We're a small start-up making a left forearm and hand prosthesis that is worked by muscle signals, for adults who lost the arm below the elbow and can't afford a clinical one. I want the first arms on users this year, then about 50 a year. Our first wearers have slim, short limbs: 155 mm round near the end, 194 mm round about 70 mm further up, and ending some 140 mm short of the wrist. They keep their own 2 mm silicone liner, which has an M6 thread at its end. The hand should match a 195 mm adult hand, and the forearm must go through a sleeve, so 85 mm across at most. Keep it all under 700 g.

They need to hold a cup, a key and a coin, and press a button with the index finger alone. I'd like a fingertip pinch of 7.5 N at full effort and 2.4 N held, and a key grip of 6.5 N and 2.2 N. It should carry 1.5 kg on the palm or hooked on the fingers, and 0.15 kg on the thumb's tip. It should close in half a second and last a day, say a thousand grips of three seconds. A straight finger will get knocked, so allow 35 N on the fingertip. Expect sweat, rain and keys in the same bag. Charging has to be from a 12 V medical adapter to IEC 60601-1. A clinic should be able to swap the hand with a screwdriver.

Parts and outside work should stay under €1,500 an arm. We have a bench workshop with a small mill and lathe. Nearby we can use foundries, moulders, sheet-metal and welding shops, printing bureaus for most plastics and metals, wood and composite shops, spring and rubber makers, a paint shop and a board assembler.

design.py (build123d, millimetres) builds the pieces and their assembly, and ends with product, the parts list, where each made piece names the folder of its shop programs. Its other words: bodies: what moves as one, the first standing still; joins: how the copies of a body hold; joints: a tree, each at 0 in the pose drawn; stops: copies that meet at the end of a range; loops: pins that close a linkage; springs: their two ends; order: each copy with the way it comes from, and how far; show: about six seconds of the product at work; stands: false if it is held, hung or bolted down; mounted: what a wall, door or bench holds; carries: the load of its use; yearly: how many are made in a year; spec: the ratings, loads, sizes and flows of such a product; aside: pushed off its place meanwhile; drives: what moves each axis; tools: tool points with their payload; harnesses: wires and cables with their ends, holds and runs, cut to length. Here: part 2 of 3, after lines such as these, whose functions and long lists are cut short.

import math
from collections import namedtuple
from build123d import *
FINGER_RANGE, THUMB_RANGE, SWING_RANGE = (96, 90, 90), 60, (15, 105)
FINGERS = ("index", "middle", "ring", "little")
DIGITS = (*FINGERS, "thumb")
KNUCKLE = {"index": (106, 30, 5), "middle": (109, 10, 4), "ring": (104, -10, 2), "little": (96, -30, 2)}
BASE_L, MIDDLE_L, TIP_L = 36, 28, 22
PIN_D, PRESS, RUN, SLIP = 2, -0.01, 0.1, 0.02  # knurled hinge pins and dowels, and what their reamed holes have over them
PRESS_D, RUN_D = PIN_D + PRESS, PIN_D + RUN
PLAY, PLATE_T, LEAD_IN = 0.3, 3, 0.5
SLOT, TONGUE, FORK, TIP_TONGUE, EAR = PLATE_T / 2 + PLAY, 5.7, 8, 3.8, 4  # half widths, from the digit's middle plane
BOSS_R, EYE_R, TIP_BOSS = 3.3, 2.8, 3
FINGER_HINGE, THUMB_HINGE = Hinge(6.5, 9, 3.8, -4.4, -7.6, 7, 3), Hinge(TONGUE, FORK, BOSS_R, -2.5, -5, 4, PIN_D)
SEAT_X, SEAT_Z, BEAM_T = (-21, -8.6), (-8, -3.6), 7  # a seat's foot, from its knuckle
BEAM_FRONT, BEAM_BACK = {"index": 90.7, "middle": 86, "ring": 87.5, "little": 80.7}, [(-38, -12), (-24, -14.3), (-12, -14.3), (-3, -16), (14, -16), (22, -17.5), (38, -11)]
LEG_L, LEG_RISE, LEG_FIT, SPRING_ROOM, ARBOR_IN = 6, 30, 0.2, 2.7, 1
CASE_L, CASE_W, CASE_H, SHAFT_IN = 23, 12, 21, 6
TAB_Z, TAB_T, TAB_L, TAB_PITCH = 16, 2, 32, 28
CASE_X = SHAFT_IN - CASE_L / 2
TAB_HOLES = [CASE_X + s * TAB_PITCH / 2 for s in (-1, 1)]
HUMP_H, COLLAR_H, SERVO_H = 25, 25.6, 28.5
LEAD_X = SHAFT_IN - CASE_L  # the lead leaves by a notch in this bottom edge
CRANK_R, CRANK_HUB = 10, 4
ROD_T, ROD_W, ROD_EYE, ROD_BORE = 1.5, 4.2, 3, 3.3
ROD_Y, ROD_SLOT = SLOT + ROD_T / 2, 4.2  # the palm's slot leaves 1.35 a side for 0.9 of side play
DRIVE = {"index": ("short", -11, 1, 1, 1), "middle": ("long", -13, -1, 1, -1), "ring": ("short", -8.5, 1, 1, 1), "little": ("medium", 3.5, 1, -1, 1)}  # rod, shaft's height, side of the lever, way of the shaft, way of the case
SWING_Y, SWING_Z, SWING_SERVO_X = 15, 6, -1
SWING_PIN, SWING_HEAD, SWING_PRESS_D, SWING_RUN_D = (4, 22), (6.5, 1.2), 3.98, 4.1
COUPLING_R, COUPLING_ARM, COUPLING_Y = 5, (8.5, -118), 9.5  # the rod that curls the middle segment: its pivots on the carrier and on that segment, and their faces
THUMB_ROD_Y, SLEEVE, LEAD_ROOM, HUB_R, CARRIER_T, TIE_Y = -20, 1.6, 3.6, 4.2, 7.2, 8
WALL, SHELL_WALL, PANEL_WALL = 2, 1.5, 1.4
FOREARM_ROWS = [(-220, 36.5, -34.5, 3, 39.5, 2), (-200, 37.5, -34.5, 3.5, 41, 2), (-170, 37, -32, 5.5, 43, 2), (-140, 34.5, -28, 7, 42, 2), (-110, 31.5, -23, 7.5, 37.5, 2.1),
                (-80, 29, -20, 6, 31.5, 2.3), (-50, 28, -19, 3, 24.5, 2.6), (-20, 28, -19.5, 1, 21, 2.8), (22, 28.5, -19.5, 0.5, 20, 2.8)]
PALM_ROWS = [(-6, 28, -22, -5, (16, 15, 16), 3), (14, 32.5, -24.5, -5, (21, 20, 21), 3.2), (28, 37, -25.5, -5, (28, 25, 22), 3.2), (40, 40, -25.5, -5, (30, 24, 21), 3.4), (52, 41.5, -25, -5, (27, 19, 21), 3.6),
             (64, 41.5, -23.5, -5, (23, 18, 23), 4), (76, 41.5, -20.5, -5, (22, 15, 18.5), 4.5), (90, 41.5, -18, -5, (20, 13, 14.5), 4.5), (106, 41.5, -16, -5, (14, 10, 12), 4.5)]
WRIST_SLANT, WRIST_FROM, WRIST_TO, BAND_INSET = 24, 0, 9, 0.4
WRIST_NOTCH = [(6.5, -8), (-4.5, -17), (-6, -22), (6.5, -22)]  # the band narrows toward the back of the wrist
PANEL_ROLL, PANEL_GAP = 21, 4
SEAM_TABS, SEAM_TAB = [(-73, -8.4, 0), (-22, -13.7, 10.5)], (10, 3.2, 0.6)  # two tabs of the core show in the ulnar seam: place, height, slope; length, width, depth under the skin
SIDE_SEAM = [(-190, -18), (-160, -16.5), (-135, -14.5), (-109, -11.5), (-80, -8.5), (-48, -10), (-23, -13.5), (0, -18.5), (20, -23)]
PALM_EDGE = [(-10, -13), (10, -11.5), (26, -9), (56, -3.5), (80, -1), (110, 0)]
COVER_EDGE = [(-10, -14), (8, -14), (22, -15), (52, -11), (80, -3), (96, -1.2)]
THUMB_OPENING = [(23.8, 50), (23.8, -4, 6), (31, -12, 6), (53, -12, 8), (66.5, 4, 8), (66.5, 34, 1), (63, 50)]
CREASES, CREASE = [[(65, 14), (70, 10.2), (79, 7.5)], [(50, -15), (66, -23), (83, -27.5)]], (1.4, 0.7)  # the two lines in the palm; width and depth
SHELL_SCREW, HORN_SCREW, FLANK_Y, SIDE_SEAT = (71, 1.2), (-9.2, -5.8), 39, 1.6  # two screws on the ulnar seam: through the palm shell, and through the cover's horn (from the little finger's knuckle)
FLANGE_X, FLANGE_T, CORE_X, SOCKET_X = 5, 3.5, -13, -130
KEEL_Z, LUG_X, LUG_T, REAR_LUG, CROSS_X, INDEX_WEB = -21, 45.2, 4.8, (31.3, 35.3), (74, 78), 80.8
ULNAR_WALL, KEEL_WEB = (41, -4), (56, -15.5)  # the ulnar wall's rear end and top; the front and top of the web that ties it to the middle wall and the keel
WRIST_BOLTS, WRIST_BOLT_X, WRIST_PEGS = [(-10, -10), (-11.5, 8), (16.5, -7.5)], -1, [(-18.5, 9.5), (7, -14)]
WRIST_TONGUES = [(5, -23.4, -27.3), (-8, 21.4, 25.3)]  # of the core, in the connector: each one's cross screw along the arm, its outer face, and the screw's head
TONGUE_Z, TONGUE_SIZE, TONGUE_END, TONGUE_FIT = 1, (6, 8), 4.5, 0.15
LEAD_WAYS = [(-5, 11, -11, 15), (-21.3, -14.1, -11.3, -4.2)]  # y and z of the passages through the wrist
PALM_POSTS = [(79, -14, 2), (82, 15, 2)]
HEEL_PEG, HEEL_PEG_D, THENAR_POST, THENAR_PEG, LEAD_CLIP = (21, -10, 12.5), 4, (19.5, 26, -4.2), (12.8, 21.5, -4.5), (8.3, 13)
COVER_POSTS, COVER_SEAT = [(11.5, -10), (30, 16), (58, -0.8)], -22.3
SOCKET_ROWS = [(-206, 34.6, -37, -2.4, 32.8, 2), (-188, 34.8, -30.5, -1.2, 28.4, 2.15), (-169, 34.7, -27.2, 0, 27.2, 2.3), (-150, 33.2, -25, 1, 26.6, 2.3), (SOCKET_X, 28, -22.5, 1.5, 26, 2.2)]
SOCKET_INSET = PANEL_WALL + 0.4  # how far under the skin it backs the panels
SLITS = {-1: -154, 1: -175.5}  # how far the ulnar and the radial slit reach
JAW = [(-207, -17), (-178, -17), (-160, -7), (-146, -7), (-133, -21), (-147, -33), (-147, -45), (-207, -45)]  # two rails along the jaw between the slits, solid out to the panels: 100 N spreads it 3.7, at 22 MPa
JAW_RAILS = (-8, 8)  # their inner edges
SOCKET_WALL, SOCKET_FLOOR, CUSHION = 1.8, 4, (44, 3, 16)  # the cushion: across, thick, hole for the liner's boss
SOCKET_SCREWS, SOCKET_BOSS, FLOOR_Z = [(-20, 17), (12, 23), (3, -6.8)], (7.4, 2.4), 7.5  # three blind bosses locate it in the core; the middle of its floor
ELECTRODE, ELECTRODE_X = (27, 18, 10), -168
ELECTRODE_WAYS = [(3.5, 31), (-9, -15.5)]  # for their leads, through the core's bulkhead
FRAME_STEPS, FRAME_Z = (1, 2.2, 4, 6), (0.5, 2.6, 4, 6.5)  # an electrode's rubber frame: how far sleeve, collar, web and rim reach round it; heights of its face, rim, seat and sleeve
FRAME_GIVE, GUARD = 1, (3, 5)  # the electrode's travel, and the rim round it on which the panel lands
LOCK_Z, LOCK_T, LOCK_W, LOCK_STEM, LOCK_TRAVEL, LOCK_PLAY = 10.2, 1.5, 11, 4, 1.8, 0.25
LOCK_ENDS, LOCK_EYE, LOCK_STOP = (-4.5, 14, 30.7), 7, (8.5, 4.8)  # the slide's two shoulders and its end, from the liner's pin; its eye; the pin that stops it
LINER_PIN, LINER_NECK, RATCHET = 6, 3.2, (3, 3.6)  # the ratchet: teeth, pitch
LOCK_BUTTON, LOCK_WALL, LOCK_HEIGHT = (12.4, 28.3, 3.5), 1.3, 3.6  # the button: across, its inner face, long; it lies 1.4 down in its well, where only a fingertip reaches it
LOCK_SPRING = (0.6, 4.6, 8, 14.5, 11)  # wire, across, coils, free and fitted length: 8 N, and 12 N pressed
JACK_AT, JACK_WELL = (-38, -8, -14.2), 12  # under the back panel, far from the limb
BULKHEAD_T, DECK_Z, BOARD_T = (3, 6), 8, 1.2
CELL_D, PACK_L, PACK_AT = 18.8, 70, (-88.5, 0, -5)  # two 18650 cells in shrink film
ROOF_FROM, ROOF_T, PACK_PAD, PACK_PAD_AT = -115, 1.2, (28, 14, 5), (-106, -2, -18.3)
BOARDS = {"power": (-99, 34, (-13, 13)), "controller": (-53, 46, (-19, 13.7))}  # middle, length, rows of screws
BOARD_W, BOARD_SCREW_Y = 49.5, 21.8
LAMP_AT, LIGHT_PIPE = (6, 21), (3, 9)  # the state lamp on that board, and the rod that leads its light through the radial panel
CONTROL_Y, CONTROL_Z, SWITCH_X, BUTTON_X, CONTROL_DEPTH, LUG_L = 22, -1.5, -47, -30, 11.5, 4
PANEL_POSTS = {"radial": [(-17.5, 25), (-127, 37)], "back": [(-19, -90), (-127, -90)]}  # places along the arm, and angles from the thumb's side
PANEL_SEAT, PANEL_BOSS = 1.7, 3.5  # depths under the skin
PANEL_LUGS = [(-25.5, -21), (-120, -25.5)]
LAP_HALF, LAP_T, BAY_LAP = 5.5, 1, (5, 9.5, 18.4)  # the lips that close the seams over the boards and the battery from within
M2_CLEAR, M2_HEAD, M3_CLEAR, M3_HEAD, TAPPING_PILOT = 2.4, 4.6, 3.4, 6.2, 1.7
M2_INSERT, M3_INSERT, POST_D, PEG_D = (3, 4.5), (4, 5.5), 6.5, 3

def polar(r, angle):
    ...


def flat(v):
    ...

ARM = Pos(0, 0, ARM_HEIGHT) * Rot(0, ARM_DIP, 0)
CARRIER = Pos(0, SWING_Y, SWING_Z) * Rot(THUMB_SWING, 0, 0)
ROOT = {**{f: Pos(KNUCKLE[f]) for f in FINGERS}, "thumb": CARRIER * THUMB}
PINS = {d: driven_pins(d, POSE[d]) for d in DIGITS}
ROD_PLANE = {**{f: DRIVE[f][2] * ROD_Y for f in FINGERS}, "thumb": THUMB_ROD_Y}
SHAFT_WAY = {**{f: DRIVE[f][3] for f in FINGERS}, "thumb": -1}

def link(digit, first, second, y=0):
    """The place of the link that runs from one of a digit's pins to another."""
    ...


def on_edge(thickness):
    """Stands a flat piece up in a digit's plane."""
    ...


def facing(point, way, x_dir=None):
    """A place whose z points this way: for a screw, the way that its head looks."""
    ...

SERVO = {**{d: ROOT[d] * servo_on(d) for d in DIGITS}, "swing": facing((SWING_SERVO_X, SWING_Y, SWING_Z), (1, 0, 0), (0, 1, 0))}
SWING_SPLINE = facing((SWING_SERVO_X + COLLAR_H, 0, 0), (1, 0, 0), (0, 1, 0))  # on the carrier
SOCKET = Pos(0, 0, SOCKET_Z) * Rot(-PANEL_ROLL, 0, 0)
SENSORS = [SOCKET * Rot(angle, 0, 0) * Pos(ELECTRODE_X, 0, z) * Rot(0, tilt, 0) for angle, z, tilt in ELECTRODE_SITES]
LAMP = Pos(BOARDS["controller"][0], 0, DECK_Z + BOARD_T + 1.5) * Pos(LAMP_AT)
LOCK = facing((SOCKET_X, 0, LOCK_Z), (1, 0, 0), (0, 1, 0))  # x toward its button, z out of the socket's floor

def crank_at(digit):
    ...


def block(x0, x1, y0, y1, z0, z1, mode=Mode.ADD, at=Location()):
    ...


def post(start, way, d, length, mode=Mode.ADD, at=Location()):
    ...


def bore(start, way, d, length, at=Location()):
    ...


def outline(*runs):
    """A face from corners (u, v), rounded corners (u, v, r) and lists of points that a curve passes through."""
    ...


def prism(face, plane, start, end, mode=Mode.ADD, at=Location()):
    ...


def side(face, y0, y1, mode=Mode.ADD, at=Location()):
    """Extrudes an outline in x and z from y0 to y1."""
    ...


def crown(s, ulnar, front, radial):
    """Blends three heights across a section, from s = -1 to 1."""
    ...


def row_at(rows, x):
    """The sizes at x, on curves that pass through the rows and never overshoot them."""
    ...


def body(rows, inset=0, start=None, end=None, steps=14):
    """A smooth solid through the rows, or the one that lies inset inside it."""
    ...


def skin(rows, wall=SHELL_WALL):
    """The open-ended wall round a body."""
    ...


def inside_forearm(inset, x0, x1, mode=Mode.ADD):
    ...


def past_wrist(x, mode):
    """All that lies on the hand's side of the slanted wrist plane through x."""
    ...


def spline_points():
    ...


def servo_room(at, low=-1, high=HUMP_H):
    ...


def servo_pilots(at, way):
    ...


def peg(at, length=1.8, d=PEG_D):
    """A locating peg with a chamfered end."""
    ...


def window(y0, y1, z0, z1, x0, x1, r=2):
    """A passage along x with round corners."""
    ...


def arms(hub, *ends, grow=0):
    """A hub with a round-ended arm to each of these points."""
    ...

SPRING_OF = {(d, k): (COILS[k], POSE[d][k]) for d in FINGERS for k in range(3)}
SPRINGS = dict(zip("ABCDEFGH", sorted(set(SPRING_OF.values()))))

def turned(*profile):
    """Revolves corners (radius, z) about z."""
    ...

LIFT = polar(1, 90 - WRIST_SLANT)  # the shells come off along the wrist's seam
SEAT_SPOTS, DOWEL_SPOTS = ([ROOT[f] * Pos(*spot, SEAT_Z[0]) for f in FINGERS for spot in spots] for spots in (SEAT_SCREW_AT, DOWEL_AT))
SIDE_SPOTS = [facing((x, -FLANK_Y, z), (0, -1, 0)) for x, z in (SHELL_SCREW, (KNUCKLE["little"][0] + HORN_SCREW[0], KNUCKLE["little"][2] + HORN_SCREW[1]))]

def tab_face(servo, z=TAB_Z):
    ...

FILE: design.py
def make_palm_chassis():
    """Three walls that carry the servos, between the wrist flange and the knuckle beam"""
    with BuildPart() as part:
        left, right, radial, ulnar = tab_face("little").Y, tab_face("middle").Y, tab_face("index").Y, tab_face("ring", TAB_Z + TAB_T).Y
        swing = tab_face("swing", TAB_Z + TAB_T).X
        inside_forearm(WALL + 2 * PLAY, FLANGE_X, FLANGE_X + FLANGE_T)
        side(outline((FLANGE_X, -15), (8, KEEL_Z), (49, KEEL_Z), (49, -1), (51, 0), (51, 12.5, 3), (FLANGE_X, 12.5)), left, right)
        side(outline((FLANGE_X, -12), (22, KEEL_Z, 6), (56, KEEL_Z), (76, -19.6), (82, -15.5), (CROSS_X[1], -2.5), (LUG_X, -2.5), (LUG_X - 3, -5.5), (FLANGE_X, -5.5)), radial - 6, radial)
        side(outline((ULNAR_WALL[0], KEEL_Z), (KEEL_WEB[0], KEEL_Z), (73, -18.3), (CROSS_X[1], -15), (CROSS_X[1], ULNAR_WALL[1]), ULNAR_WALL), ulnar, ulnar + 5)
        block(ULNAR_WALL[0], 49, ulnar, left, KEEL_Z, ULNAR_WALL[1])  # the two walls are one where they overlap: the little finger's rod pulls across here
        block(LUG_X, KEEL_WEB[0], ulnar, 0, KEEL_Z, KEEL_WEB[1])
        side(outline((LUG_X, KEEL_Z), (62, KEEL_Z), (73, -18.5), (CROSS_X[1], -16), (CROSS_X[1], -10), (LUG_X, -14)), -4, 2.4)
        block(LUG_X, 49, ulnar, radial, KEEL_Z, KEEL_WEB[1])
        block(*CROSS_X, ulnar, radial, -15, -6)
        block(CROSS_X[1], INDEX_WEB + 1, radial - 1, 27, -15, -3)
        block(LUG_X + 1, PALM_POSTS[1][0], radial - 6, radial, -4.5, SWING_Z - SWING_HEAD[0] / 2 - PLAY)  # a rib bridges the index servo's window, under the swing pin's way in
        reach = 20 - FINGER_HINGE.fork - PLAY
        post((TAB_HOLES[1], 0, TAB_Z + TAB_T), (0, 0, 1), 4.4, 6.8, at=SERVO["ring"])
        for finger, (x, y, z) in KNUCKLE.items():
            rear, front, top = SEAT_X[0] - 0.5, SEAT_X[1], SEAT_Z[0]
            beam = outline((rear, top), (front, top), (front - 3.2, top - 5.5), (front - 6.5, top - BEAM_T), (rear, top - BEAM_T))
            near, far = max(y - reach, -FLANK_Y), min(y + reach, FLANK_Y)
            side(beam, near - y, far - y, at=ROOT[finger])
            with BuildPart():
                block(min(x + rear, INDEX_WEB), BEAM_FRONT[finger], min(near, radial - 5), far, KEEL_Z, z + top - 1)
                block(min(x + rear, INDEX_WEB), x + rear + 1, near, far, z + top - BEAM_T, z + top)
                if abs(y) < 20:
                    block(CROSS_X[0], INDEX_WEB, near, min(far, radial), KEEL_Z, z + top)
                prism(outline(*BEAM_BACK, (BEAM_BACK[-1][0], 0), (BEAM_BACK[0][0], 0)), Plane.YZ, 0, x, Mode.INTERSECT)
        prism(outline((-12, 2.3), (SEAT_X[1], 2.3), (-2, 20 - reach), (-12, 20 - reach)), Plane.XY, SEAT_Z[0] - 4, SEAT_Z[0], at=ROOT["little"])  # a gusset beside the little finger's lever
        block(CROSS_X[0] + 1, KNUCKLE["ring"][0] + SEAT_X[0] - 0.6, -10 - reach, -11, -7, 0)  # a crest ties its root to the palm's post
        x, z = SHELL_SCREW
        post((x, -FLANK_Y, z), (0, 1, 0), 5.5, FLANK_Y + ulnar + 5)
        block(x - 1.4, CROSS_X[1], ulnar, ulnar + 5, -5, z + 1)

        # The thumb's swing: two posts for its servo, and a fork of two lugs for its pin
        block(swing, swing + 6.2, right - 1, 0, SWING_Z - 4, SWING_Z + 4)
        x, y, _ = THENAR_POST
        block(swing, swing + 6.2, SWING_Y + SHAFT_IN, y, -8, SWING_Z + 4)
        block(x - 3.7, x + 3.7, y - 6.5, y, -8, -0.6)
        block(FLANGE_X + 1, swing + 2, radial - 1, 24, -8, -1)
        prism(outline((SWING_Y - 4.5, KEEL_Z), (radial, KEEL_Z), (radial, SWING_Z + 4, 3.9), (SWING_Y - 4.5, SWING_Z + 4, 3.9)), Plane.YZ, LUG_X, LUG_X + LUG_T)
        cradle = SWING_Z - HUB_R - PLAY
        prism(outline((SWING_Y - 4.5, cradle - 1), (radial, cradle - 1), (radial, SWING_Z + 4, 3.9), (SWING_Y - 4.5, SWING_Z + 4, 3.9)), Plane.YZ, *REAR_LUG)
        shelf = [flat(Vector(SWING_Y, 0, SWING_Z) + polar(r, SWING_RANGE[0]) + polar(CARRIER_T / 2, SWING_RANGE[0] - 90)) for r in (8, 3)]  # the open thumb's carrier lands on it
        prism(outline((radial - 6, -8), (radial, -8), (radial, -4), (shelf[0][0], cradle), *shelf, (shelf[1][0], cradle), (SWING_Y - 4.5, cradle), (SWING_Y - 4.5, -4)), Plane.YZ, REAR_LUG[0], LUG_X)
        bore((REAR_LUG[0], SWING_Y, SWING_Z), (1, 0, 0), SWING_PRESS_D, SWING_PIN[1])

        bore(THENAR_POST, (0, -1, 0), *M2_INSERT)
        bore((0, -0.5, 0), (0, 1, 0), PEG_D + 0.4, 4, Pos(THENAR_PEG))
        bore(Vector(HEEL_PEG) + LIFT, -LIFT, HEEL_PEG_D + 0.4, 4)
        for y, z in WRIST_BOLTS:
            post((FLANGE_X, y, z), (1, 0, 0), 7.4, 6.5)
            bore((FLANGE_X, y, z), (1, 0, 0), *M3_INSERT)
        for y, z in WRIST_PEGS:
            bore((FLANGE_X, y, z), (1, 0, 0), PEG_D + 0.4, 2.2)
        block(FLANGE_X, swing, right - 1, 30, SWING_Z - 6.6, 25, Mode.SUBTRACT)
        for way in LEAD_WAYS:
            window(*way, FLANGE_X, FLANGE_X + FLANGE_T + 0.1)
        (_, y, _), (wide, high) = WRIST_TONGUES[0], TONGUE_SIZE
        block(FLANGE_X, FLANGE_X + FLANGE_T, -30, y + wide + PLAY, TONGUE_Z - high / 2 - PLAY, TONGUE_Z + high / 2 + PLAY, Mode.SUBTRACT)
        for x, y, z in PALM_POSTS:
            post((x, y, z), (0, 0, -1), 7.2, 9)
            bore((x, y, z), (0, 0, 1), POST_D + 2 * PLAY, 3)
            bore((x, y, z), (0, 0, -1), M2_CLEAR, 3)
            bore((x, y, z - 3), (0, 0, -1), M2_HEAD, 25)
        for x, y in COVER_POSTS:
            bore((x, y, KEEL_Z), (0, 0, 1), *M2_INSERT)
        for spot in SEAT_SPOTS:
            bore((0, 0, 0), (0, 0, -1), *M3_INSERT, spot)
        for spot in DOWEL_SPOTS:
            bore((0, 0, 0), (0, 0, -1), PRESS_D, BEAM_T, spot)

        for name in (*FINGERS, "swing"):
            servo_room(SERVO[name])
            servo_pilots(SERVO[name], -TAB_SCREW_WAY[name])
        servo_room(Pos(0, 0, -5) * SERVO["middle"])
        for x in TAB_HOLES:  # ways for the screwdriver
            bore((x, 0, SERVO_H), (0, 0, 1), 5, 25, SERVO["middle"])
        for finger in ("middle", "ring"):
            bore((CRANK_R, 0, PLATE_T), (0, 0, 1), 5.4, 30, crank_at(finger))
    return part.part


TAB_SCREW_WAY = {"index": 1, "middle": 1, "ring": -1, "little": 1, "thumb": 1, "swing": -1}  # the side of each servo's tabs that the heads lie on


def palm_front(wall):
    add(skin(PALM_ROWS, wall))
    side(outline(PALM_EDGE, (110, 40), (-10, 40)), -50, 50, Mode.INTERSECT)
    past_wrist(WRIST_TO + PLAY, Mode.INTERSECT)


def palm_height(x, y, inset=0):
    """The height of the palm's skin, or of what lies inset under it."""
    _, half, _, mid, ulnar, front, radial, n = row_at(PALM_ROWS, x)
    s = y / (half - inset)
    return mid + (1 - abs(s) ** n) ** (1 / n) * (crown(s, ulnar, front, radial) - inset - mid)


def slot_chamfer(x0, x1, y0, y1, size=0.8):
    """Bevels both edges of a slot from beneath, so that a rising rod is led into it"""
    def trapezium(x):
        z0, z1 = (palm_height(x, y, SHELL_WALL) for y in (y0, y1))
        return Wire.make_polygon([(x, y0 + 0.2, z0 + size + 0.2), (x, y1 - 0.2, z1 + size + 0.2), (x, y1 + 2 * size, z1 - 2 * size), (x, y0 - 2 * size, z0 - 2 * size)])

    add(Solid.make_loft([trapezium(x0 + (x1 - x0) * k / 3) for k in range(4)]), mode=Mode.SUBTRACT)


def crease(line):
    """A V groove in the palm's skin, along a curve through these points."""
    (width, depth), path = CREASE, Edge.make_spline([Vector(p) for p in line])
    spots = [(p.X, p.Y, palm_height(p.X, p.Y)) for p in (path @ (k / 8) for k in range(9))]
    add(Solid.make_loft([Wire.make_polygon([(x, y, z - depth), (x, y + 1.5 * width, z + 2 * depth), (x, y - 1.5 * width, z + 2 * depth)]) for x, y, z in spots]), mode=Mode.SUBTRACT)


def side_screw_seat(spot):
    post((0, 0, 0), (0, 0, 1), 5.4, SIDE_SEAT, at=spot)
    bore((0, 0, 0), (0, 0, 1), M2_CLEAR, SIDE_SEAT, spot)
    bore((0, 0, SIDE_SEAT), (0, 0, 1), M2_HEAD, 3, spot)


def make_thenar_cover():
    """The corner of the palm behind the thumb, apart so that the palm shell comes off with the thumb in place"""
    with BuildPart() as part:
        palm_front(WALL)
        with BuildPart():
            post(THENAR_POST, (0, 1, 0), 7.4, 15)
            post(THENAR_PEG, (0, 1, 0), PEG_D, 15)
            add(body(PALM_ROWS, WALL / 2), mode=Mode.INTERSECT)
        block(0, THUMB_OPENING[0][0], PLAY, 50, -20, 40, Mode.INTERSECT)
        bore(THENAR_POST, (0, 1, 0), M2_CLEAR, 3)
        bore((0, 3, 0), (0, 1, 0), M2_HEAD, 12, Pos(THENAR_POST))
    return part.part


def make_palm_shell():
    with BuildPart() as part:
        palm_front(SHELL_WALL)
        with BuildPart():  # the wall is doubled round the end of the index's slot
            prism(outline((60, 20), (72, 20), (72, 36.5), (82, 36.5), (82, 50), (60, 50)), Plane.XY, 1, 40)
            add(body(PALM_ROWS, WALL / 2), mode=Mode.INTERSECT)
            add(body(PALM_ROWS, 2 * SHELL_WALL), mode=Mode.SUBTRACT)
        block(0, 30, 0, 50, -20, 40, Mode.SUBTRACT)
        front = [(x - 6, y + s * 8.5, 1.5) for x, y, _ in reversed(KNUCKLE.values()) for s in (-1, 1)][2:-1]
        prism(outline((96, -50), (96, -FLANK_Y - 0.4), (88, -FLANK_Y - 0.4, 1), (88, -21.5, 1.5), *front, (front[-1][0], 34), (92, 35.5), (88, 38.5), (88, 50), (120, 50), (120, -50)), Plane.XY, -30, 40, Mode.SUBTRACT)
        prism(outline(*THUMB_OPENING), Plane.XY, -20, 40, Mode.SUBTRACT)
        for finger, (x, y, _) in KNUCKLE.items():  # a slot for each rod, wider where the lever's short arm rises
            s, rear = DRIVE[finger][2], x - (15 if finger == "little" else 32)
            near, far = (y + s * (ROD_Y + way * ROD_SLOT / 2) for way in (-1, 1))
            prism(outline((x, y - s * 2.2), (x - 12, y - s * 2.2, 1), (x - 15, near), (rear - 1, near, 0.9), (rear - 1, far, 0.9), (x - 15, far), (x - 12, y + s * 6.2, 1), (x, y + s * 6.2)), Plane.XY, 0, 40, Mode.SUBTRACT)
            if finger != "little":
                slot_chamfer(rear, x - 15.5, *sorted((near, far)))
        for line in CREASES:
            crease(line)
        x, y, z = HEEL_PEG
        with BuildPart():
            prism(outline((y - 3, z), (y + 3, z), (-1, z + 4), (-1, 30), (y - 3, 30)), Plane.YZ, x - 3, x + 2.6)  # the heel stands on the chassis
            for place in PALM_POSTS:
                post(place, (0, 0, 1), POST_D, 30)
            add(body(PALM_ROWS, WALL / 2), mode=Mode.INTERSECT)
        with BuildPart():
            block(x - 2.4, x + 2.4, -2, 4, z + 4.5, 30)  # a tongue under the thenar cover
            add(body(PALM_ROWS, WALL + 0.2), mode=Mode.INTERSECT)
        post(Vector(HEEL_PEG) + LIFT, -LIFT, HEEL_PEG_D, 3.5)
        for place in PALM_POSTS:
            bore(place, (0, 0, 1), *M2_INSERT)
        side_screw_seat(SIDE_SPOTS[0])
    return part.part


def make_back_cover():
    with BuildPart() as part:
        add(skin(PALM_ROWS))
        with BuildPart():
            for x, y in COVER_POSTS:
                post((x, y, KEEL_Z), (0, 0, -1), 7.4, 8)
            for s in (-1, 1):  # thickens the two horns
                block(62, 96, s * (FLANK_Y + PLAY), s * 42, -20, 0)
            add(body(PALM_ROWS, WALL / 2), mode=Mode.INTERSECT)
        side(outline(COVER_EDGE, (96, -5, 1.5), (84, -8, 6), (72, -15, 4), (64, -28), (-10, -28)), -50, 50, Mode.INTERSECT)
        past_wrist(WRIST_TO + PLAY, Mode.INTERSECT)
        side(outline((22, 0), (28, -19, 5), (54, -19, 6), (62, 0)), 24, 50, Mode.SUBTRACT)  # room for the thumb's block
        for x, y in COVER_POSTS:
            bore((x, y, COVER_SEAT), (0, 0, -1), M2_HEAD, 5)
            bore((x, y, COVER_SEAT), (0, 0, 1), M2_CLEAR, 3)
        side_screw_seat(SIDE_SPOTS[1])
    return part.part


WRIST_SCREWS = [facing((x, head, TONGUE_Z), (0, head, 0)) for x, _, head in WRIST_TONGUES]
TONGUE_FACES = [facing((x, y, TONGUE_Z), (0, y, 0), (1, 0, 0)) for x, y, _ in WRIST_TONGUES]


def wrist_tongue(face, play=0, mode=Mode.ADD):
    wide, high = TONGUE_SIZE
    block(CORE_X - face.position.X, TONGUE_END + 2 * play, -high / 2 - play, high / 2 + play, -wide - 2 * play, 0, mode, face)


def countersink(place, depth, above=1):
    """For an ISO 10642 M3 screw."""
    add(place * Pos(0, 0, -1.66) * Solid.make_cone(M3_CLEAR / 2, 3.36, 1.66), mode=Mode.SUBTRACT)
    bore((0, 0, 0), (0, 0, -1), M3_CLEAR, depth, place)
    bore((0, 0, 0), (0, 0, 1), 6.72, above, place)


def make_wrist_connector():
    """Bolted to the hand. It plugs onto the core's two tongues, and a cross screw in each holds it."""
    with BuildPart() as part:
        add(body(FOREARM_ROWS, BAND_INSET))
        past_wrist(WRIST_FROM, Mode.INTERSECT)
        past_wrist(WRIST_TO, Mode.SUBTRACT)
        side(outline(*WRIST_NOTCH), -30, 30, Mode.SUBTRACT)
        inside_forearm(WALL + PLAY, FLANGE_X, 21, Mode.SUBTRACT)
        inside_forearm(WALL + 2 * PLAY, CORE_X, FLANGE_X)
        block(-1, TONGUE_END + 0.5, -TONGUE_SIZE[1] / 2, TONGUE_SIZE[1] / 2, 0, 3, at=TONGUE_FACES[0])  # backs the band under the ulnar screw
        for way in LEAD_WAYS:
            window(*way, CORE_X, FLANGE_X)
        window(-7, 26, SWING_Z - 6.8, SWING_Z + 6.8, SWING_SERVO_X - 1, FLANGE_X, 1)
        with BuildPart(mode=Mode.SUBTRACT):  # hollow between the sockets of the two tongues
            inside_forearm(2 * (WALL + PLAY), CORE_X, WRIST_BOLT_X)
            wide, high = TONGUE_SIZE
            for face in TONGUE_FACES:
                block(-20, 20, -high / 2 - WALL, high / 2 + WALL, -wide - WALL, WALL, Mode.SUBTRACT, face)
        clip = Pos(CORE_X, *LEAD_CLIP)  # grips the thumb's lead behind its loop
        block(0, 3, -2.5, 3, -2.2, 3.6, at=clip)
        bore((0, 0, 0), (1, 0, 0), 1.6, 3, clip)
        block(0, 3, -3, 0, -0.55, 0.55, Mode.SUBTRACT, clip)
        for face, head in zip(TONGUE_FACES, WRIST_SCREWS):
            wrist_tongue(face, TONGUE_FIT, Mode.SUBTRACT)
            countersink(head, 5)
        for y, z in WRIST_BOLTS:
            bore((CORE_X, y, z), (1, 0, 0), M3_CLEAR, FLANGE_X - CORE_X)
            bore((CORE_X, y, z), (1, 0, 0), M3_HEAD, WRIST_BOLT_X - CORE_X)
        for y, z in WRIST_PEGS:
            peg(facing((FLANGE_X, y, z), (1, 0, 0)))
    return part.part


# ======== Forearm
ROLLED = Rot(-PANEL_ROLL, 0, 0)


def on_skin(x, angle):
    """The place on the forearm's skin at this angle from the thumb's side, with z outward."""
    _, half, back, mid, _, front, _, n = row_at(FOREARM_ROWS, x)
    c, s = math.cos(math.radians(angle)), math.sin(math.radians(angle))
    r = (abs(c / half) ** n + abs(s / (front - mid if s > 0 else mid - back)) ** n) ** (-1 / n)
    return facing((x, r * c, mid + r * s), (0, c, s))


PANEL_SPOTS = {name: [on_skin(*place) for place in places] for name, places in PANEL_POSTS.items()}
SKIN_SPOTS = PANEL_SPOTS["radial"] + PANEL_SPOTS["back"]


def seam(way):
    return [(x, w + way * PANEL_GAP / 2) for x, w in SIDE_SEAM]


def panel_screw_seats(name):
    for spot in PANEL_SPOTS[name]:
        post((0, 0, -0.9), (0, 0, -1), 7.4, PANEL_BOSS - 0.9, at=spot)
        bore((0, 0, -PANEL_SEAT), (0, 0, 1), M2_HEAD, 4, spot)
        bore((0, 0, 0), (0, 0, -1), M2_CLEAR, PANEL_BOSS, spot)


def make_ulnar_panel():
    with BuildPart() as part:
        add(skin(FOREARM_ROWS, PANEL_WALL))
        with BuildPart():
            for x, y in PANEL_LUGS:  # screwed from inside
                prism(outline((x - 3, -45), (x + 3, -45), (x + 3, y + 3, 2.9), (x - 3, y + 3, 2.9)), Plane.XY, DECK_Z, DECK_Z + 5.5)
            add(body(FOREARM_ROWS, WALL / 2), mode=Mode.INTERSECT)
        side(outline(seam(1), (20, 60), (-215, 60), (-215, -16.5, 11)), -60, 60, Mode.INTERSECT, ROLLED)
        prism(outline((30, -PANEL_GAP / 2), (-215.5, -PANEL_GAP / 2, 21), (-215.5, -60), (30, -60)), Plane.XY, -60, 60, Mode.INTERSECT)
        past_wrist(WRIST_FROM - PLAY, Mode.SUBTRACT)
        with BuildPart():  # a lip reaches under the radial panel, and keeps rain and keys off the boards
            block(SOCKET_X, CORE_X - PLAY, -LAP_HALF, LAP_HALF, DECK_Z, 50)
            add(body(FOREARM_ROWS, WALL / 2), mode=Mode.INTERSECT)
            add(body(FOREARM_ROWS, PANEL_WALL + 0.4 + LAP_T), mode=Mode.SUBTRACT)
            with BuildPart(mode=Mode.SUBTRACT):
                block(SOCKET_X - 1, CORE_X, -PANEL_GAP / 2, 2 * LAP_HALF, DECK_Z, 50)
                add(body(FOREARM_ROWS, PANEL_WALL + 0.4), mode=Mode.SUBTRACT)
        for x, y in PANEL_LUGS:
            bore((x, y, DECK_Z), (0, 0, 1), *M2_INSERT)
    return part.part


def make_radial_panel():
    with BuildPart() as part:
        add(skin(FOREARM_ROWS, PANEL_WALL))
        side(outline(seam(1), (20, 60), (-208, 60), (-208, -16.3, 12)), -60, 60, Mode.INTERSECT, ROLLED)
        prism(outline((30, PANEL_GAP / 2), (-203, PANEL_GAP / 2, 3), (-209, 60), (30, 60)), Plane.XY, -60, 60, Mode.INTERSECT)
        past_wrist(WRIST_FROM - PLAY, Mode.SUBTRACT)
        side(outline((SWITCH_X - 7, CONTROL_Z - 8.5, 3), (SWITCH_X - 7, CONTROL_Z + 8.5, 3), (BUTTON_X + 7, CONTROL_Z + 8.5, 7), (BUTTON_X + 7, CONTROL_Z - 8.5, 7)), 15, 40, Mode.SUBTRACT)  # for the controls
        bore((20, 0, LOCK_T / 2), (1, 0, 0), WELL_D + 2 * LOCK_WALL + 1.2, 20, LOCK)
        bore((0, 0, 0), (0, 0, 1), LIGHT_PIPE[0] + 0.2, 15, LAMP)
        panel_screw_seats("radial")
    return part.part


def make_back_panel():
    with BuildPart() as part:
        add(skin(FOREARM_ROWS, PANEL_WALL))
        side(outline([(-216, -40), (-208, -32.5), (-201.5, -26.5), (-196.5, -22), (-192, -20.2)], seam(-1), (20, -60), (-216, -60)), -60, 60, Mode.INTERSECT, ROLLED)
        past_wrist(WRIST_FROM - 2, Mode.SUBTRACT)
        panel_screw_seats("back")
        bore((0, 0, 0), (0, 0, 1), JACK_WELL + 1, 8, CONTROLS[2])  # for the charger's plug
        with BuildPart():  # a lip reaches under the radial panel, and closes the battery's bay
            (start, root, end), rear, front = BAY_LAP, PACK_AT[0] - PACK_L / 2, PACK_AT[0] + PACK_L / 2
            block(rear, front, start, end, -30, 0)
            add(body(FOREARM_ROWS, WALL / 2), mode=Mode.INTERSECT)
            add(body(FOREARM_ROWS, PANEL_WALL + 0.4 + LAP_T), mode=Mode.SUBTRACT)
            with BuildPart(mode=Mode.SUBTRACT):
                block(rear - 1, front + 1, root, end + 1, -30, 0)
                add(body(FOREARM_ROWS, PANEL_WALL + 0.4), mode=Mode.SUBTRACT)
        with BuildPart():  # the seat of the pad that holds the battery in
            block(-PACK_PAD[0] / 2, PACK_PAD[0] / 2, -PACK_PAD[1] / 2, PACK_PAD[1] / 2, -8, 0, at=Pos(PACK_PAD_AT))
            add(body(FOREARM_ROWS, WALL / 2), mode=Mode.INTERSECT)
    return part.part


BOARD_SCREWS = {name: [(x + u, s * BOARD_SCREW_Y) for u in rows for s in (-1, 1)] for name, (x, _, rows) in BOARDS.items()}
CONTROLS = [*[facing((x, CONTROL_Y, CONTROL_Z), (0, 1, 0), (0, 0, 1)) for x in (SWITCH_X, BUTTON_X)], facing(JACK_AT, (0, 0, -1), (0, 1, 0))]
SOCKET_SPOTS = [facing((SOCKET_X + SOCKET_BOSS[1], y, z), (1, 0, 0)) for y, z in SOCKET_SCREWS]
SOCKET_HEADS = [spot * Pos(0, 0, SOCKET_BOSS[1]) for spot in SOCKET_SPOTS]  # sunk, to keep them off the battery
WELL_D, WELL_FLOOR = LOCK_BUTTON[0] + 2 * PLAY, LOCK_BUTTON[1] - LOCK_TRAVEL - PLAY
PIN_ROOM = RATCHET[0] * RATCHET[1] + 0.5

def lock_housing(grow, mode=Mode.ADD):
    """The rooms for the lock's slide, spring, liner pin and button, grown all round by so much."""
    wide, high = LOCK_W / 2 + PLAY + grow, LOCK_HEIGHT + grow - LOCK_WALL if grow else LOCK_T + 2 * LOCK_PLAY
    block(LOCK_ENDS[0] - LOCK_TRAVEL - PLAY - grow, WELL_FLOOR + 1, -wide, wide, 0, high, mode, LOCK)
    post((LOCK_ENDS[0], 0, LOCK_T / 2), (-1, 0, 0), LOCK_SPRING[1] + 0.5 + 2 * grow, LOCK_SPRING[4] + grow, mode, LOCK)
    post((LOCK_ENDS[0], 0, LOCK_T / 2), (1, 0, 0), LOCK_SPRING[1] + 0.5 + 2 * grow, WELL_FLOOR + 1 - LOCK_ENDS[0], mode, LOCK)  # the spring's way in
    post((0, 0, 0), (0, 0, 1), LINER_PIN + 0.5 + 2 * grow, PIN_ROOM + grow, mode, LOCK)
    post((WELL_FLOOR - grow, 0, LOCK_T / 2), (1, 0, 0), WELL_D + 2 * grow, 14, mode, LOCK)


def make_forearm_core():
    """A trough between two bulkheads: the boards lie on top, and the battery goes in from the back, under a closed roof"""
    with BuildPart() as part:
        front, rear = CORE_X - BULKHEAD_T[0], SOCKET_X + BULKHEAD_T[1]
        bay_front, bay_side, roof = PACK_AT[0] + PACK_L / 2 + PLAY, CELL_D + 0.1, PACK_AT[2] + CELL_D / 2 + 0.2
        inside_forearm(WALL + PLAY, SOCKET_X, CORE_X)
        for spot in SKIN_SPOTS:
            bore((0, 0, -PANEL_BOSS), (0, 0, 1), 8, 4, spot)
        deck = [(front - 5.5, DECK_Z), (front, DECK_Z + 6), (front, 50), (rear, 50)]
        side(outline((rear, DECK_Z), *deck), -40, 0, Mode.SUBTRACT)
        side(outline((rear, DECK_Z + 14), (rear + 8, DECK_Z + 12), (rear + 32, DECK_Z), *deck), 0, 40, Mode.SUBTRACT)  # the radial wall rises round the lock's button
        block(rear + 7, rear + 33, 0, BOARD_W / 2 + 0.5, DECK_Z, 50, Mode.SUBTRACT)
        with BuildPart(mode=Mode.SUBTRACT):
            add(body(FOREARM_ROWS, WALL + PLAY + SHELL_WALL, rear, front, 7))
            block(bay_front, bay_front + 1.4, -40, 40, -30, roof + ROOF_T, Mode.SUBTRACT)
            block(ROOF_FROM, bay_front, -bay_side, bay_side, PACK_AT[2], roof + ROOF_T, Mode.SUBTRACT)
            for s in (-1, 1):
                block(rear - 1, bay_front + 1, s * (bay_side - 1), s * (bay_side + 1.4), -30, roof + ROOF_T, Mode.SUBTRACT)
            for x, y in BOARD_SCREWS["power"] + BOARD_SCREWS["controller"]:
                block(x - 2.8, x + 2.8, math.copysign(CELL_D + 0.2, y), 2 * y, DECK_Z - 6, DECK_Z + 1, Mode.SUBTRACT)
            for x, y in PANEL_LUGS:
                block(x - 4.4, x + 4.4, y + 3.5, -40, DECK_Z - 3, DECK_Z + 1, Mode.SUBTRACT)
            block(SWITCH_X - 7.5, front + 1, CONTROL_Y - WALL, 40, -30, DECK_Z, Mode.SUBTRACT)
            bore((0, 0, -WALL), (0, 0, 1), JACK_WELL + 3, 10, CONTROLS[2])
        prism(outline((-bay_side, -40), (bay_side, -40), (bay_side, roof, 3), (-bay_side, roof, 3)), Plane.YZ, rear + 0.2, bay_front, Mode.SUBTRACT)
        with BuildPart(mode=Mode.SUBTRACT):  # dishes the rear bulkhead round its bosses; the battery's and the lower electrode's leads rise here
            post((SOCKET_X + WALL, 0, FLOOR_Z + 0.5), (1, 0, 0), 51, rear + 0.2 - SOCKET_X - WALL)
            block(SOCKET_X + WALL, rear + 0.2, -40, 15, 27, 50)
            for y, z in SOCKET_SCREWS:
                bore((SOCKET_X, y, z), (1, 0, 0), SOCKET_BOSS[0] + 4, 10)
                prism(arms(EYE_R + 1, (y, z - FLOOR_Z), grow=-0.8), Plane.YZ, 0, 10, Mode.SUBTRACT, Pos(SOCKET_X, y, z))
        with BuildPart():  # a cradle carries the bulkhead's rim round the lock's button
            post((WELL_FLOOR - LOCK_WALL - PLAY - WALL, 0, LOCK_T / 2), (1, 0, 0), WELL_D + 10, 12, at=LOCK)
            inside_forearm(WALL + 2 * PLAY, SOCKET_X, rear + 10, Mode.INTERSECT)
        for x, w, slope in SEAM_TABS:
            with BuildPart():
                block(-SEAM_TAB[0] / 2, SEAM_TAB[0] / 2, -40, 0, -SEAM_TAB[1] / 2, SEAM_TAB[1] / 2, at=ROLLED * Pos(x, 0, w) * Rot(0, slope, 0))
                add(body(FOREARM_ROWS, SEAM_TAB[2]), mode=Mode.INTERSECT)
                add(body(FOREARM_ROWS, WALL + 1), mode=Mode.SUBTRACT)
        for x in (SOCKET_X, front):  # room for the ulnar panel's lip
            with BuildPart(mode=Mode.SUBTRACT):
                block(x - 1, x + 7, -2.5 * LAP_HALF, LAP_HALF + PLAY, DECK_Z + 1, 50)
                add(body(FOREARM_ROWS, WALL + PLAY + LAP_T), mode=Mode.SUBTRACT)
        for x, y in PANEL_LUGS:
            bore((x, y, DECK_Z), (0, 0, -1), M2_CLEAR, 3)
            bore((x, y, DECK_Z - 3), (0, 0, -1), M2_HEAD, 30)
        for x, y in BOARD_SCREWS["power"] + BOARD_SCREWS["controller"]:
            bore((x, y, DECK_Z), (0, 0, -1), TAPPING_PILOT, 6)

        switch, button, jack = CONTROLS
        block(-7.8, 7.8, -5.5, 5.5, 0, 8, Mode.SUBTRACT, switch)
        block(-6.75, 6.75, -4.5, 4.5, -6, 0, Mode.SUBTRACT, switch)  # panel cut-out of a KCD11 rocker switch
        bore((0, 0, 0), (0, 0, 1), 10.6, 8, button)
        bore((0, 0, 0), (0, 0, 1), JACK_WELL, 8, jack)
        for place, d in ((button, 7), (jack, 8)):
            bore((0, 0, 0), (0, 0, -1), d + 0.2, WALL, place)
            bore((0, 0, -WALL), (0, 0, -1), d + 7.5, 5, place)  # room for the nut's socket

        for way in LEAD_WAYS:
            window(*way, front - 0.1, CORE_X)
        for face in TONGUE_FACES:
            with BuildPart() as tongue:
                wrist_tongue(face)
                chamfer(tongue.faces().sort_by(Axis.X)[-1].edges(), 0.8)
            bore((0, 0, 0), (0, 0, -1), M3_INSERT[0], TONGUE_SIZE[0], face)
        for y, z in ELECTRODE_WAYS:
            bore((SOCKET_X, y, z), (1, 0, 0), 8, BULKHEAD_T[1] + 0.2)
        for boss, head in zip(SOCKET_SPOTS, SOCKET_HEADS):
            bore((0, 0, 0), (0, 0, -1), SOCKET_BOSS[0] + 0.4, SOCKET_BOSS[1], boss)
            countersink(head, BULKHEAD_T[1], 2)
        bore((bay_front - 1, *SOCKET_SCREWS[-1]), (1, 0, 0), 7, 3)  # a way for the screwdriver
        lock_housing(LOCK_WALL + PLAY, Mode.SUBTRACT)
        for spot in SKIN_SPOTS:
            post((0, 0, -PANEL_BOSS), (0, 0, -1), 5.9, M2_INSERT[1] + 1, at=spot)
            bore((0, 0, -PANEL_BOSS), (0, 0, -1), *M2_INSERT, spot)
    return part.part


def round_electrode(margin):
    """The electrode's outline, grown by margin."""
    with BuildSketch(mode=Mode.PRIVATE) as sketch:
        RectangleRounded(ELECTRODE[0] + 2 * margin, ELECTRODE[1] + 2 * margin, 2 + margin)
    return sketch.sketch.face()


def make_socket():
    """The cup for the residual limb, as wide and long as the panels allow. The lock's blind housing is printed with its floor,
    and opens only by the button's well, outside the panels: sweat reaches no electrics, and the cup can be rinsed"""
    with BuildPart() as part:
        floor, mouth, rim, (_, lip, seat, _) = SOCKET_X - SOCKET_FLOOR, SOCKET_ROWS[0][0], FRAME_STEPS[-1], FRAME_Z
        for y in JAW_RAILS:
            side(outline(*JAW), y, math.copysign(45, y), at=ROLLED)
        for sensor in SENSORS:
            prism(round_electrode(rim + WALL), Plane.XY, -1, seat + SHELL_WALL, at=sensor)
            prism(round_electrode(GUARD[1]), Plane.XY, seat, 16, at=sensor)
        inside_forearm(SOCKET_INSET, mouth, SOCKET_X, Mode.INTERSECT)
        add(SOCKET * body(SOCKET_ROWS, steps=10))
        add(SOCKET * body(SOCKET_ROWS, SOCKET_WALL, mouth - 1, floor, 10), mode=Mode.SUBTRACT)
        fillet(part.faces().filter_by(GeomType.PLANE).sort_by(Axis.X)[0].inner_wires()[0].edges(), 1.1)
        for sensor in SENSORS:
            add(sensor * Solid.make_loft([Pos(0, 0, z) * round_electrode(rim + 0.2 + flare).outer_wire() for z, flare in ((lip - 5, 5), (lip, 0), (seat, 0))], True), mode=Mode.SUBTRACT)
            prism(round_electrode(FRAME_STEPS[0] + PLAY), Plane.XY, 0, 16, Mode.SUBTRACT, sensor)
            prism(round_electrode(GUARD[0]), Plane.XY, seat + SHELL_WALL, 16, Mode.SUBTRACT, sensor)
            block(0, 36, -2.5, 2.5, seat + SHELL_WALL, 16, Mode.SUBTRACT, sensor)  # for the lead
        for s, x in SLITS.items():
            side(outline((mouth - 1, -33), (mouth + 13, -20.6, 6), (x, -19.2, 2), (x, -14, 2), (mouth + 4, -14.7, 5), (mouth - 1, -11)), s * 8, s * 50, Mode.SUBTRACT, ROLLED)
        side(outline((mouth - 1, -45), (mouth + 2.5, -45), (mouth + 2.5, -29.9), (mouth + 6, -26.8), (mouth - 1, -26.8)), -30, 30, Mode.SUBTRACT, ROLLED)  # the jaw's end is blunt, and slopes away from the limb
        with BuildPart():
            lock_housing(LOCK_WALL)
            add(body(FOREARM_ROWS), mode=Mode.INTERSECT)
        for spot in SOCKET_SPOTS:
            peg(spot * Pos(0, 0, -SOCKET_BOSS[1]), SOCKET_BOSS[1], SOCKET_BOSS[0])
            bore((0, 0, 0), (0, 0, -1), M3_INSERT[0], 4.8, spot)
        lock_housing(0, Mode.SUBTRACT)
        bore((*LOCK_STOP, LOCK_HEIGHT), (0, 0, -1), PRESS_D, PIN_PIECES["Lock pin"] + 0.2, LOCK)
        with Locations(facing((floor, 0, LOCK_Z), (-1, 0, 0))):
            CounterSinkHole(LINER_PIN / 2 + 0.25, LINER_PIN / 2 + 1.4, SOCKET_FLOOR, 90)
    return part.part


def make_electrode_frame():
    """Soft rubber, 30 Shore A. Its sleeve is bonded round the electrode and runs in the socket's window, its rim is bonded in the socket's recess and seals it.
    The liner slides up its sloping face. Its thin web lets the electrode give 1 with the skin, at about 6 N, until the collar lands"""
    with BuildPart() as part:
        (sleeve, collar, web, rim), (face, lip, seat, end) = FRAME_STEPS, FRAME_Z
        loft([Pos(0, 0, z) * round_electrode(reach) for z, reach in ((face, 0.5), (lip, rim), (seat, rim))], ruled=True)
        prism(round_electrode(web), Plane.XY, lip, seat, Mode.SUBTRACT)
        prism(round_electrode(collar), Plane.XY, lip, seat - FRAME_GIVE)
        prism(round_electrode(sleeve), Plane.XY, lip, end)
        prism(round_electrode(0), Plane.XY, 0, end, Mode.SUBTRACT)
    return part.part


def make_lock_slide():
    """Each tooth of the liner's pin pushes it aside, and the edge of its eye springs back behind the tooth"""
    with BuildPart() as part:
        tail, shoulder, end = LOCK_ENDS
        half = [(tail - 3, 1.2), (tail, 1.2), (tail, LOCK_W / 2, 1), (shoulder, LOCK_W / 2, 1), (shoulder, LOCK_STEM / 2), (end, LOCK_STEM / 2, 0.6)]
        prism(outline(*[(x, -y, *r) for x, y, *r in half], *half[::-1]), Plane.XY, 0, LOCK_T)
        x, y = LOCK_STOP
        block(x - PIN_D / 2, x + PIN_D / 2 + LOCK_TRAVEL, y - PIN_D / 2 - PLAY, LOCK_W, 0, LOCK_T, Mode.SUBTRACT)
        with Locations((LOCK_TRAVEL, 0)):
            Hole(LOCK_EYE / 2)
    return part.part


def make_lock_button():
    with BuildPart() as part:
        across, inner, length = LOCK_BUTTON
        turned((0, 0), (across / 2, 0), (across / 2, length, 1), (0, length))
        block(-LOCK_STEM / 2 - 0.1, LOCK_STEM / 2 + 0.1, -LOCK_T / 2 - 0.1, LOCK_T / 2 + 0.1, 0, LOCK_ENDS[2] - inner, Mode.SUBTRACT)
    return part.part


def make_lock_spring():
    with BuildPart() as part:
        wire, across, _, _, fitted = LOCK_SPRING
        turned((across / 2 - wire, 0), (across / 2, 0), (across / 2, fitted), (across / 2 - wire, fitted))
    return part.part


def make_socket_cushion():
    with BuildPart() as part:
        with BuildSketch():
            Circle(CUSHION[0] / 2)
            with Locations((0, LOCK_Z - FLOOR_Z)):
                Circle(CUSHION[2] / 2, mode=Mode.SUBTRACT)
        extrude(amount=CUSHION[1])
    return part.part


def make_battery_pad():
    with BuildPart() as part:
        with BuildSketch():
            RectangleRounded(*PACK_PAD[:2], 3)
        extrude(amount=PACK_PAD[2])
    return part.part


def board(name):
    _, length, rows = BOARDS[name]
    with BuildPart() as part:
        with BuildSketch():
            Rectangle(length, BOARD_W)
            with Locations(*[(u, s * BOARD_SCREW_Y) for u in rows for s in (-1, 1)]):
                Circle(M2_CLEAR / 2, mode=Mode.SUBTRACT)
        extrude(amount=BOARD_T)
    return part.part


def make_power_board():
    return board("power")


def make_controller_board():
    return board("controller")


# ======== Bought parts
def make_servo_case():
    with BuildPart() as part:
        with BuildSketch():
            with Locations((CASE_X, 0)):
                RectangleRounded(CASE_L, CASE_W, 0.8)
        extrude(amount=CASE_H)
        with BuildSketch(Plane.XY.offset(TAB_Z)):
            with Locations((CASE_X, 0)):
                RectangleRounded(TAB_L, CASE_W, 1.5)
            with Locations(*[(x, 0) for x in TAB_HOLES]):
                Circle(1.15, mode=Mode.SUBTRACT)
        extrude(amount=TAB_T)
        with BuildSketch(Plane.XY.offset(CASE_H)):
            Circle(CASE_W / 2 - 0.2)
            with Locations((-6, 0)):
                Circle(2.5)
        extrude(amount=HUMP_H - CASE_H)
        block(LEAD_X, LEAD_X + 2.4, -2.2, 2.2, 0, 2.4, Mode.SUBTRACT)
        bore((0, 0, HUMP_H), (0, 0, -1), 5.05, 6)
    return part.part


def make_servo_output():
    """z = 0 is the collar on which the crank lies."""
    with BuildPart() as part:
        gap = COLLAR_H - HUMP_H
        turned((0, -gap - 5.9), (2.5, -gap - 5.9), (2.5, 0.1 - gap), (3, 0.1 - gap), (3, 0), (0, 0))
        prism(outline(*spline_points()), Plane.XY, 0, SERVO_H - COLLAR_H)
        bore((0, 0, SERVO_H - COLLAR_H), (0, 0, -1), 2, 5)
    return part.part


def pan_screw(d, length, head, height, point=0.25):
    with BuildPart() as part:
        turned((0, -length), (max(d / 2 - point, 0.2), -length), (d / 2, point - length), (d / 2, 0), (head / 2, 0), (head / 2, height, height / 2), (0, height))
        for turn in (0, 90):
            block(-d / 2, d / 2, -0.25, 0.25, height - 1, height, Mode.SUBTRACT, Rot(0, 0, turn))
    return part.part


def hex_socket(across, top, depth):
    with BuildSketch(mode=Mode.PRIVATE) as key:
        RegularPolygon(across / 2, 6, major_radius=False)
    prism(key.sketch.face(), Plane.XY, top - depth, top, Mode.SUBTRACT)


def make_crank_screw():
    return pan_screw(2, 4, 6, 1.4)


def make_tapping_screw(length):
    return pan_screw(2.2, length, 4.2, 1.8, 1.75)


def make_cover_screw():
    return pan_screw(2, 5, 4, 1.6)


def make_inner_screw():
    return pan_screw(2, 6, 4, 1.6)


def make_wrist_bolt():
    with BuildPart() as part:
        turned((0, -10), (1.15, -10), (1.5, -9.65), (1.5, 0), (2.75, 0), (2.75, 3, 0.3), (0, 3))
        hex_socket(2.5, 3, 1.6)
    return part.part


def make_countersunk_screw(length):
    with BuildPart() as part:
        turned((0, -length), (1.2, -length), (1.5, 0.3 - length), (1.5, -1.86), (3.36, 0), (0, 0))
        hex_socket(2, 0, 1.3)
    return part.part


def insert(d, length):
    with BuildPart() as part:
        turned((d / 2, 0), (d / 2, -length), (d / 2 + 0.5, -length), (d / 2 + 0.5, 0))
    return part.part


def make_small_insert():
    return insert(2, 3)


def make_large_insert():
    return insert(3, 4)


def make_pin(length, d=PIN_D):
    with BuildPart() as part:
        post((0, 0, 0), (0, 0, 1), d, length)
        chamfer(part.edges().filter_by(GeomType.CIRCLE), 0.2)
    return part.part


def make_swing_pin():
    with BuildPart() as part:
        (d, length), (head, height) = SWING_PIN, SWING_HEAD
        turned((0, -length), (d / 2 - 0.3, -length), (d / 2, 0.3 - length), (d / 2, 0), (head / 2, 0), (head / 2, height, 0.4), (0, height))
    return part.part


def make_liner_pin():
    """z = 0 is its collar, on the socket's floor. Its M6 stud screws into the boss of an arm liner."""
    with BuildPart() as part:
        r, neck, (count, pitch), gap = LINER_PIN / 2, LINER_NECK / 2, RATCHET, LOCK_T + 0.2
        starts = [SOCKET_FLOOR - 0.1 + k * pitch for k in range(count + 1)]
        teeth = [corner for z in starts[:-1] for corner in ((neck, z), (neck, z + gap), (r, z + gap), (r, z + gap + 0.3))]
        turned((0, -5), (r - 0.5, -5), (r, -4.5), (r, -1), (r + 2.5, -1), (r + 2.5, 0), (r, 0), (r, starts[0]), *teeth, (neck, starts[-1]), (0, starts[-1]))
    return part.part


def make_battery():
    with BuildPart() as part:
        with BuildSketch(Plane.YZ):
            SlotOverall(2 * CELL_D - 0.4, CELL_D)
        extrude(amount=PACK_L / 2, both=True)
    return part.part


def make_electrode():
    with BuildPart() as part:
        length, width, height = ELECTRODE
        with BuildSketch(Plane.XY.offset(0.5)):
            RectangleRounded(length, width, 2)
        extrude(amount=height - 0.5)
        fillet(part.faces().sort_by(Axis.Z)[-1].edges(), 1.2)
        with BuildSketch():
            with GridLocations(9, 0, 3, 1):
                RectangleRounded(4.5, 12, 1)
        extrude(amount=0.5)
    return part.part


def make_light_pipe():
    with BuildPart() as part:
        across, length = LIGHT_PIPE
        turned((0, 0), (across / 2, 0), (across / 2, length, 1.2), (0, length))
    return part.part


def solder_lugs():
    for x in (-2.5, 2.5):
        block(x - 0.25, x + 0.25, -1, 1, -CONTROL_DEPTH - LUG_L, -CONTROL_DEPTH)


def make_power_switch():
    with BuildPart() as part:
        block(-6.5, 6.5, -4.25, 4.25, -CONTROL_DEPTH, 0)
        block(-7.5, 7.5, -5.25, 5.25, 0, 1.5)
        side(outline((-5, 1.5), (5, 1.5), (5, 4.2), (0, 2.6), (-5, 2.2)), -3.3, 3.3)
        for s in (-1, 1):  # snap wings
            side(outline((s * 6.4, -WALL - 0.05), (s * 7.35, -WALL - 0.05), (s * 6.4, -7)), -1.5, 1.5)
        solder_lugs()
    return part.part


def make_grip_button():
    with BuildPart() as part:
        turned((0, -CONTROL_DEPTH), (3.5, -CONTROL_DEPTH), (3.5, 0), (4.75, 0), (4.75, 1.5), (2.5, 1.5), (2.5, 4.5, 0.8), (0, 4.5))
        solder_lugs()
    return part.part


def make_charge_socket():
    with BuildPart() as part:
        turned((0, -CONTROL_DEPTH), (4, -CONTROL_DEPTH), (4, 0), (5, 0), (5, 2), (2.85, 2), (2.85, -7.5), (1, -7.5), (1, 0.5), (0, 0.5))  # for a 5.5 x 2.1 barrel plug
        solder_lugs()
    return part.part


def make_charge_cap():
    with BuildPart() as part:
        turned((1.2, 0), (1.2, -4), (2.85, -4), (2.85, 0), (4.5, 0), (4.5, 0.8), (2.5, 0.8), (2.5, 1.6), (4.5, 1.6), (4.5, 2.4, 0.5), (0, 2.4), (0, 0))
    return part.part


def ring_nut(d, across):
    with BuildPart() as part:
        with BuildSketch():
            RegularPolygon(across / 2, 6, major_radius=False)
            Circle(d / 2, mode=Mode.SUBTRACT)
        extrude(amount=2)
    return part.part


def make_button_nut():
    return ring_nut(7, 9)


def make_socket_nut():
    return ring_nut(8, 10)


# ======== Where the copies stand
SEGMENTS = (("base", "A", "D"), ("middle", "D", "E"), ("tip", "E", "T"))
PIN_PIECES = {"Joint pin": 2 * FINGER_HINGE.fork, "Thumb joint pin": 2 * FORK, "Link pin": 14, "Tip pin": 12, "Tail pin": 10, "Rocker pin": 8, "Thumb pin": 18, "Lock pin": 5}
PIN_SPOTS = {"Joint pin": [(f, k) for f in FINGERS for k in "AD"] + [("thumb", "A")], "Thumb joint pin": [("thumb", "D")],
             "Link pin": [(f, k) for f in FINGERS for k in "BG"] + [("thumb", "E")], "Rocker pin": [(d, "C") for d in DIGITS] + [("thumb", "B")],
             "Tip pin": [(f, "E") for f in FINGERS] + [("thumb", "F")], "Tail pin": [(f, "F") for f in FINGERS], "Thumb pin": [("thumb", "G")]}
SPRING_SPOTS = {letter: [spot for spot, sizes in SPRING_OF.items() if sizes == kind] for letter, kind in SPRINGS.items()}
TAPPING_SCREWS = {"Servo screw": 8, "Board screw": 6.5, "Side screw": 6.5}
COUNTERSUNK_SCREWS = {"Seat screw": 8, "Wrist screw": 8, "Socket screw": 6}
OUTPUT = {**{d: crank_at(d) for d in DIGITS}, "swing": CARRIER * SWING_SPLINE}


def pins_at(name):
    return [ROOT[d] * Pos(PINS[d][k]) * on_edge(PIN_PIECES[name]) for d, k in PIN_SPOTS[name]]


def spring_at(digit, k):
    y = FINGER_HINGE.tongue
    return (ROOT[digit] * Pos(0, y, 0), link(digit, "A", "D") * Pos(BASE_L, y, 0), link(digit, "D", "E") * Pos(MIDDLE_L, SPRING_ROOM - TIP_TONGUE, 0) * Rot(0, LEG_RISE, 0))[k]


def rod_at(digit):
    return link(digit, "P", "Q", ROD_PLANE[digit]) * on_edge(ROD_T)


def pivot_at(digit, end):
    way = SHAFT_WAY[digit] if end == "P" else math.copysign(1, ROD_PLANE[digit])
    return ROOT[digit] * facing(PINS[digit][end] + Vector(0, ROD_PLANE[digit] - way * (ROD_T / 2 + PLAY), 0), (0, way, 0))


def from_back(x, y, z):
    return facing((x, y, z), (0, 0, -1))


PIVOTS = [pivot_at(d, end) for d in DIGITS for end in "PQ"] + [ROOT["thumb"] * facing(PINS["thumb"][end] + Vector(0, COUPLING_Y, 0), (0, 1, 0)) for end in "HK"]
TAB_SCREWS = [SERVO[name] * facing((x, 0, TAB_Z + TAB_T * (way > 0)), (0, 0, way)) for name, way in TAB_SCREW_WAY.items() for x in TAB_HOLES]
SEAT_SCREWS = [spot * Pos(0, 0, SEAT_Z[1] - SEAT_Z[0]) for spot in SEAT_SPOTS]
DECK_SCREWS = [Pos(x, y, DECK_Z + BOARD_T) for spots in BOARD_SCREWS.values() for x, y in spots]
COVER_SCREWS = [from_back(x, y, COVER_SEAT) for x, y in COVER_POSTS] + [spot * Pos(0, 0, -PANEL_SEAT) for spot in SKIN_SPOTS]
INNER_SPOTS = [from_back(*p) for p in PALM_POSTS] + [from_back(x, y, DECK_Z) for x, y in PANEL_LUGS] + [facing(THENAR_POST, (0, 1, 0))]
SMALL_INSERTS = [*[("Palm chassis-1", from_back(x, y, KEEL_Z)) for x, y in COVER_POSTS],
                 *[("Forearm core-1", spot * Pos(0, 0, -PANEL_BOSS)) for spot in SKIN_SPOTS],
                 *zip(["Palm shell-1"] * 2 + ["Ulnar panel-1"] * 2 + ["Palm chassis-1"], INNER_SPOTS), *zip(("Thumb base-1", "Thumb carrier-1", "Thumb middle-1"), PIVOTS[-3:])]
LARGE_INSERTS = [*[("Palm chassis-1", facing((FLANGE_X, y, z), (-1, 0, 0))) for y, z in WRIST_BOLTS], *[("Palm chassis-1", spot) for spot in SEAT_SPOTS],
                 *[("Forearm core-1", place) for place in TONGUE_FACES], *[("Socket-1", place) for place in SOCKET_SPOTS]]


def placed(piece, places):
    return [ARM * place * piece for place in places]


if __name__ == "__main__":
    assembly = Compound(children=[
        ARM * make_palm_chassis(),  # Palm chassis-1
        ARM * make_palm_shell(),  # Palm shell-1
        ARM * make_thenar_cover(),  # Thenar cover-1
        ARM * make_back_cover(),  # Back cover-1
        ARM * make_wrist_connector(),  # Wrist connector-1
        ARM * make_forearm_core(),  # Forearm core-1
        ARM * make_socket(),  # Socket-1
        ARM * LOCK * Pos(0, FLOOR_Z - LOCK_Z, -SOCKET_FLOOR - CUSHION[1]) * make_socket_cushion(),  # Socket cushion-1
        ARM * LOCK * make_lock_slide(),  # Lock slide-1
        ARM * LOCK * facing((LOCK_BUTTON[1], 0, LOCK_T / 2), (1, 0, 0), (0, 1, 0)) * make_lock_button(),  # Lock button-1
        ARM * LOCK * facing((LOCK_ENDS[0], 0, LOCK_T / 2), (-1, 0, 0)) * make_lock_spring(),  # Lock spring-1
        ARM * LOCK * Pos(*LOCK_STOP, LOCK_HEIGHT - PIN_PIECES["Lock pin"]) * make_pin(PIN_PIECES["Lock pin"]),  # Lock pin-1
        ARM * LOCK * Pos(0, 0, -SOCKET_FLOOR) * make_liner_pin(),  # Liner pin-1
        ARM * make_ulnar_panel(),  # Ulnar panel-1
        ARM * make_radial_panel(),  # Radial panel-1
        ARM * make_back_panel(),  # Back panel-1
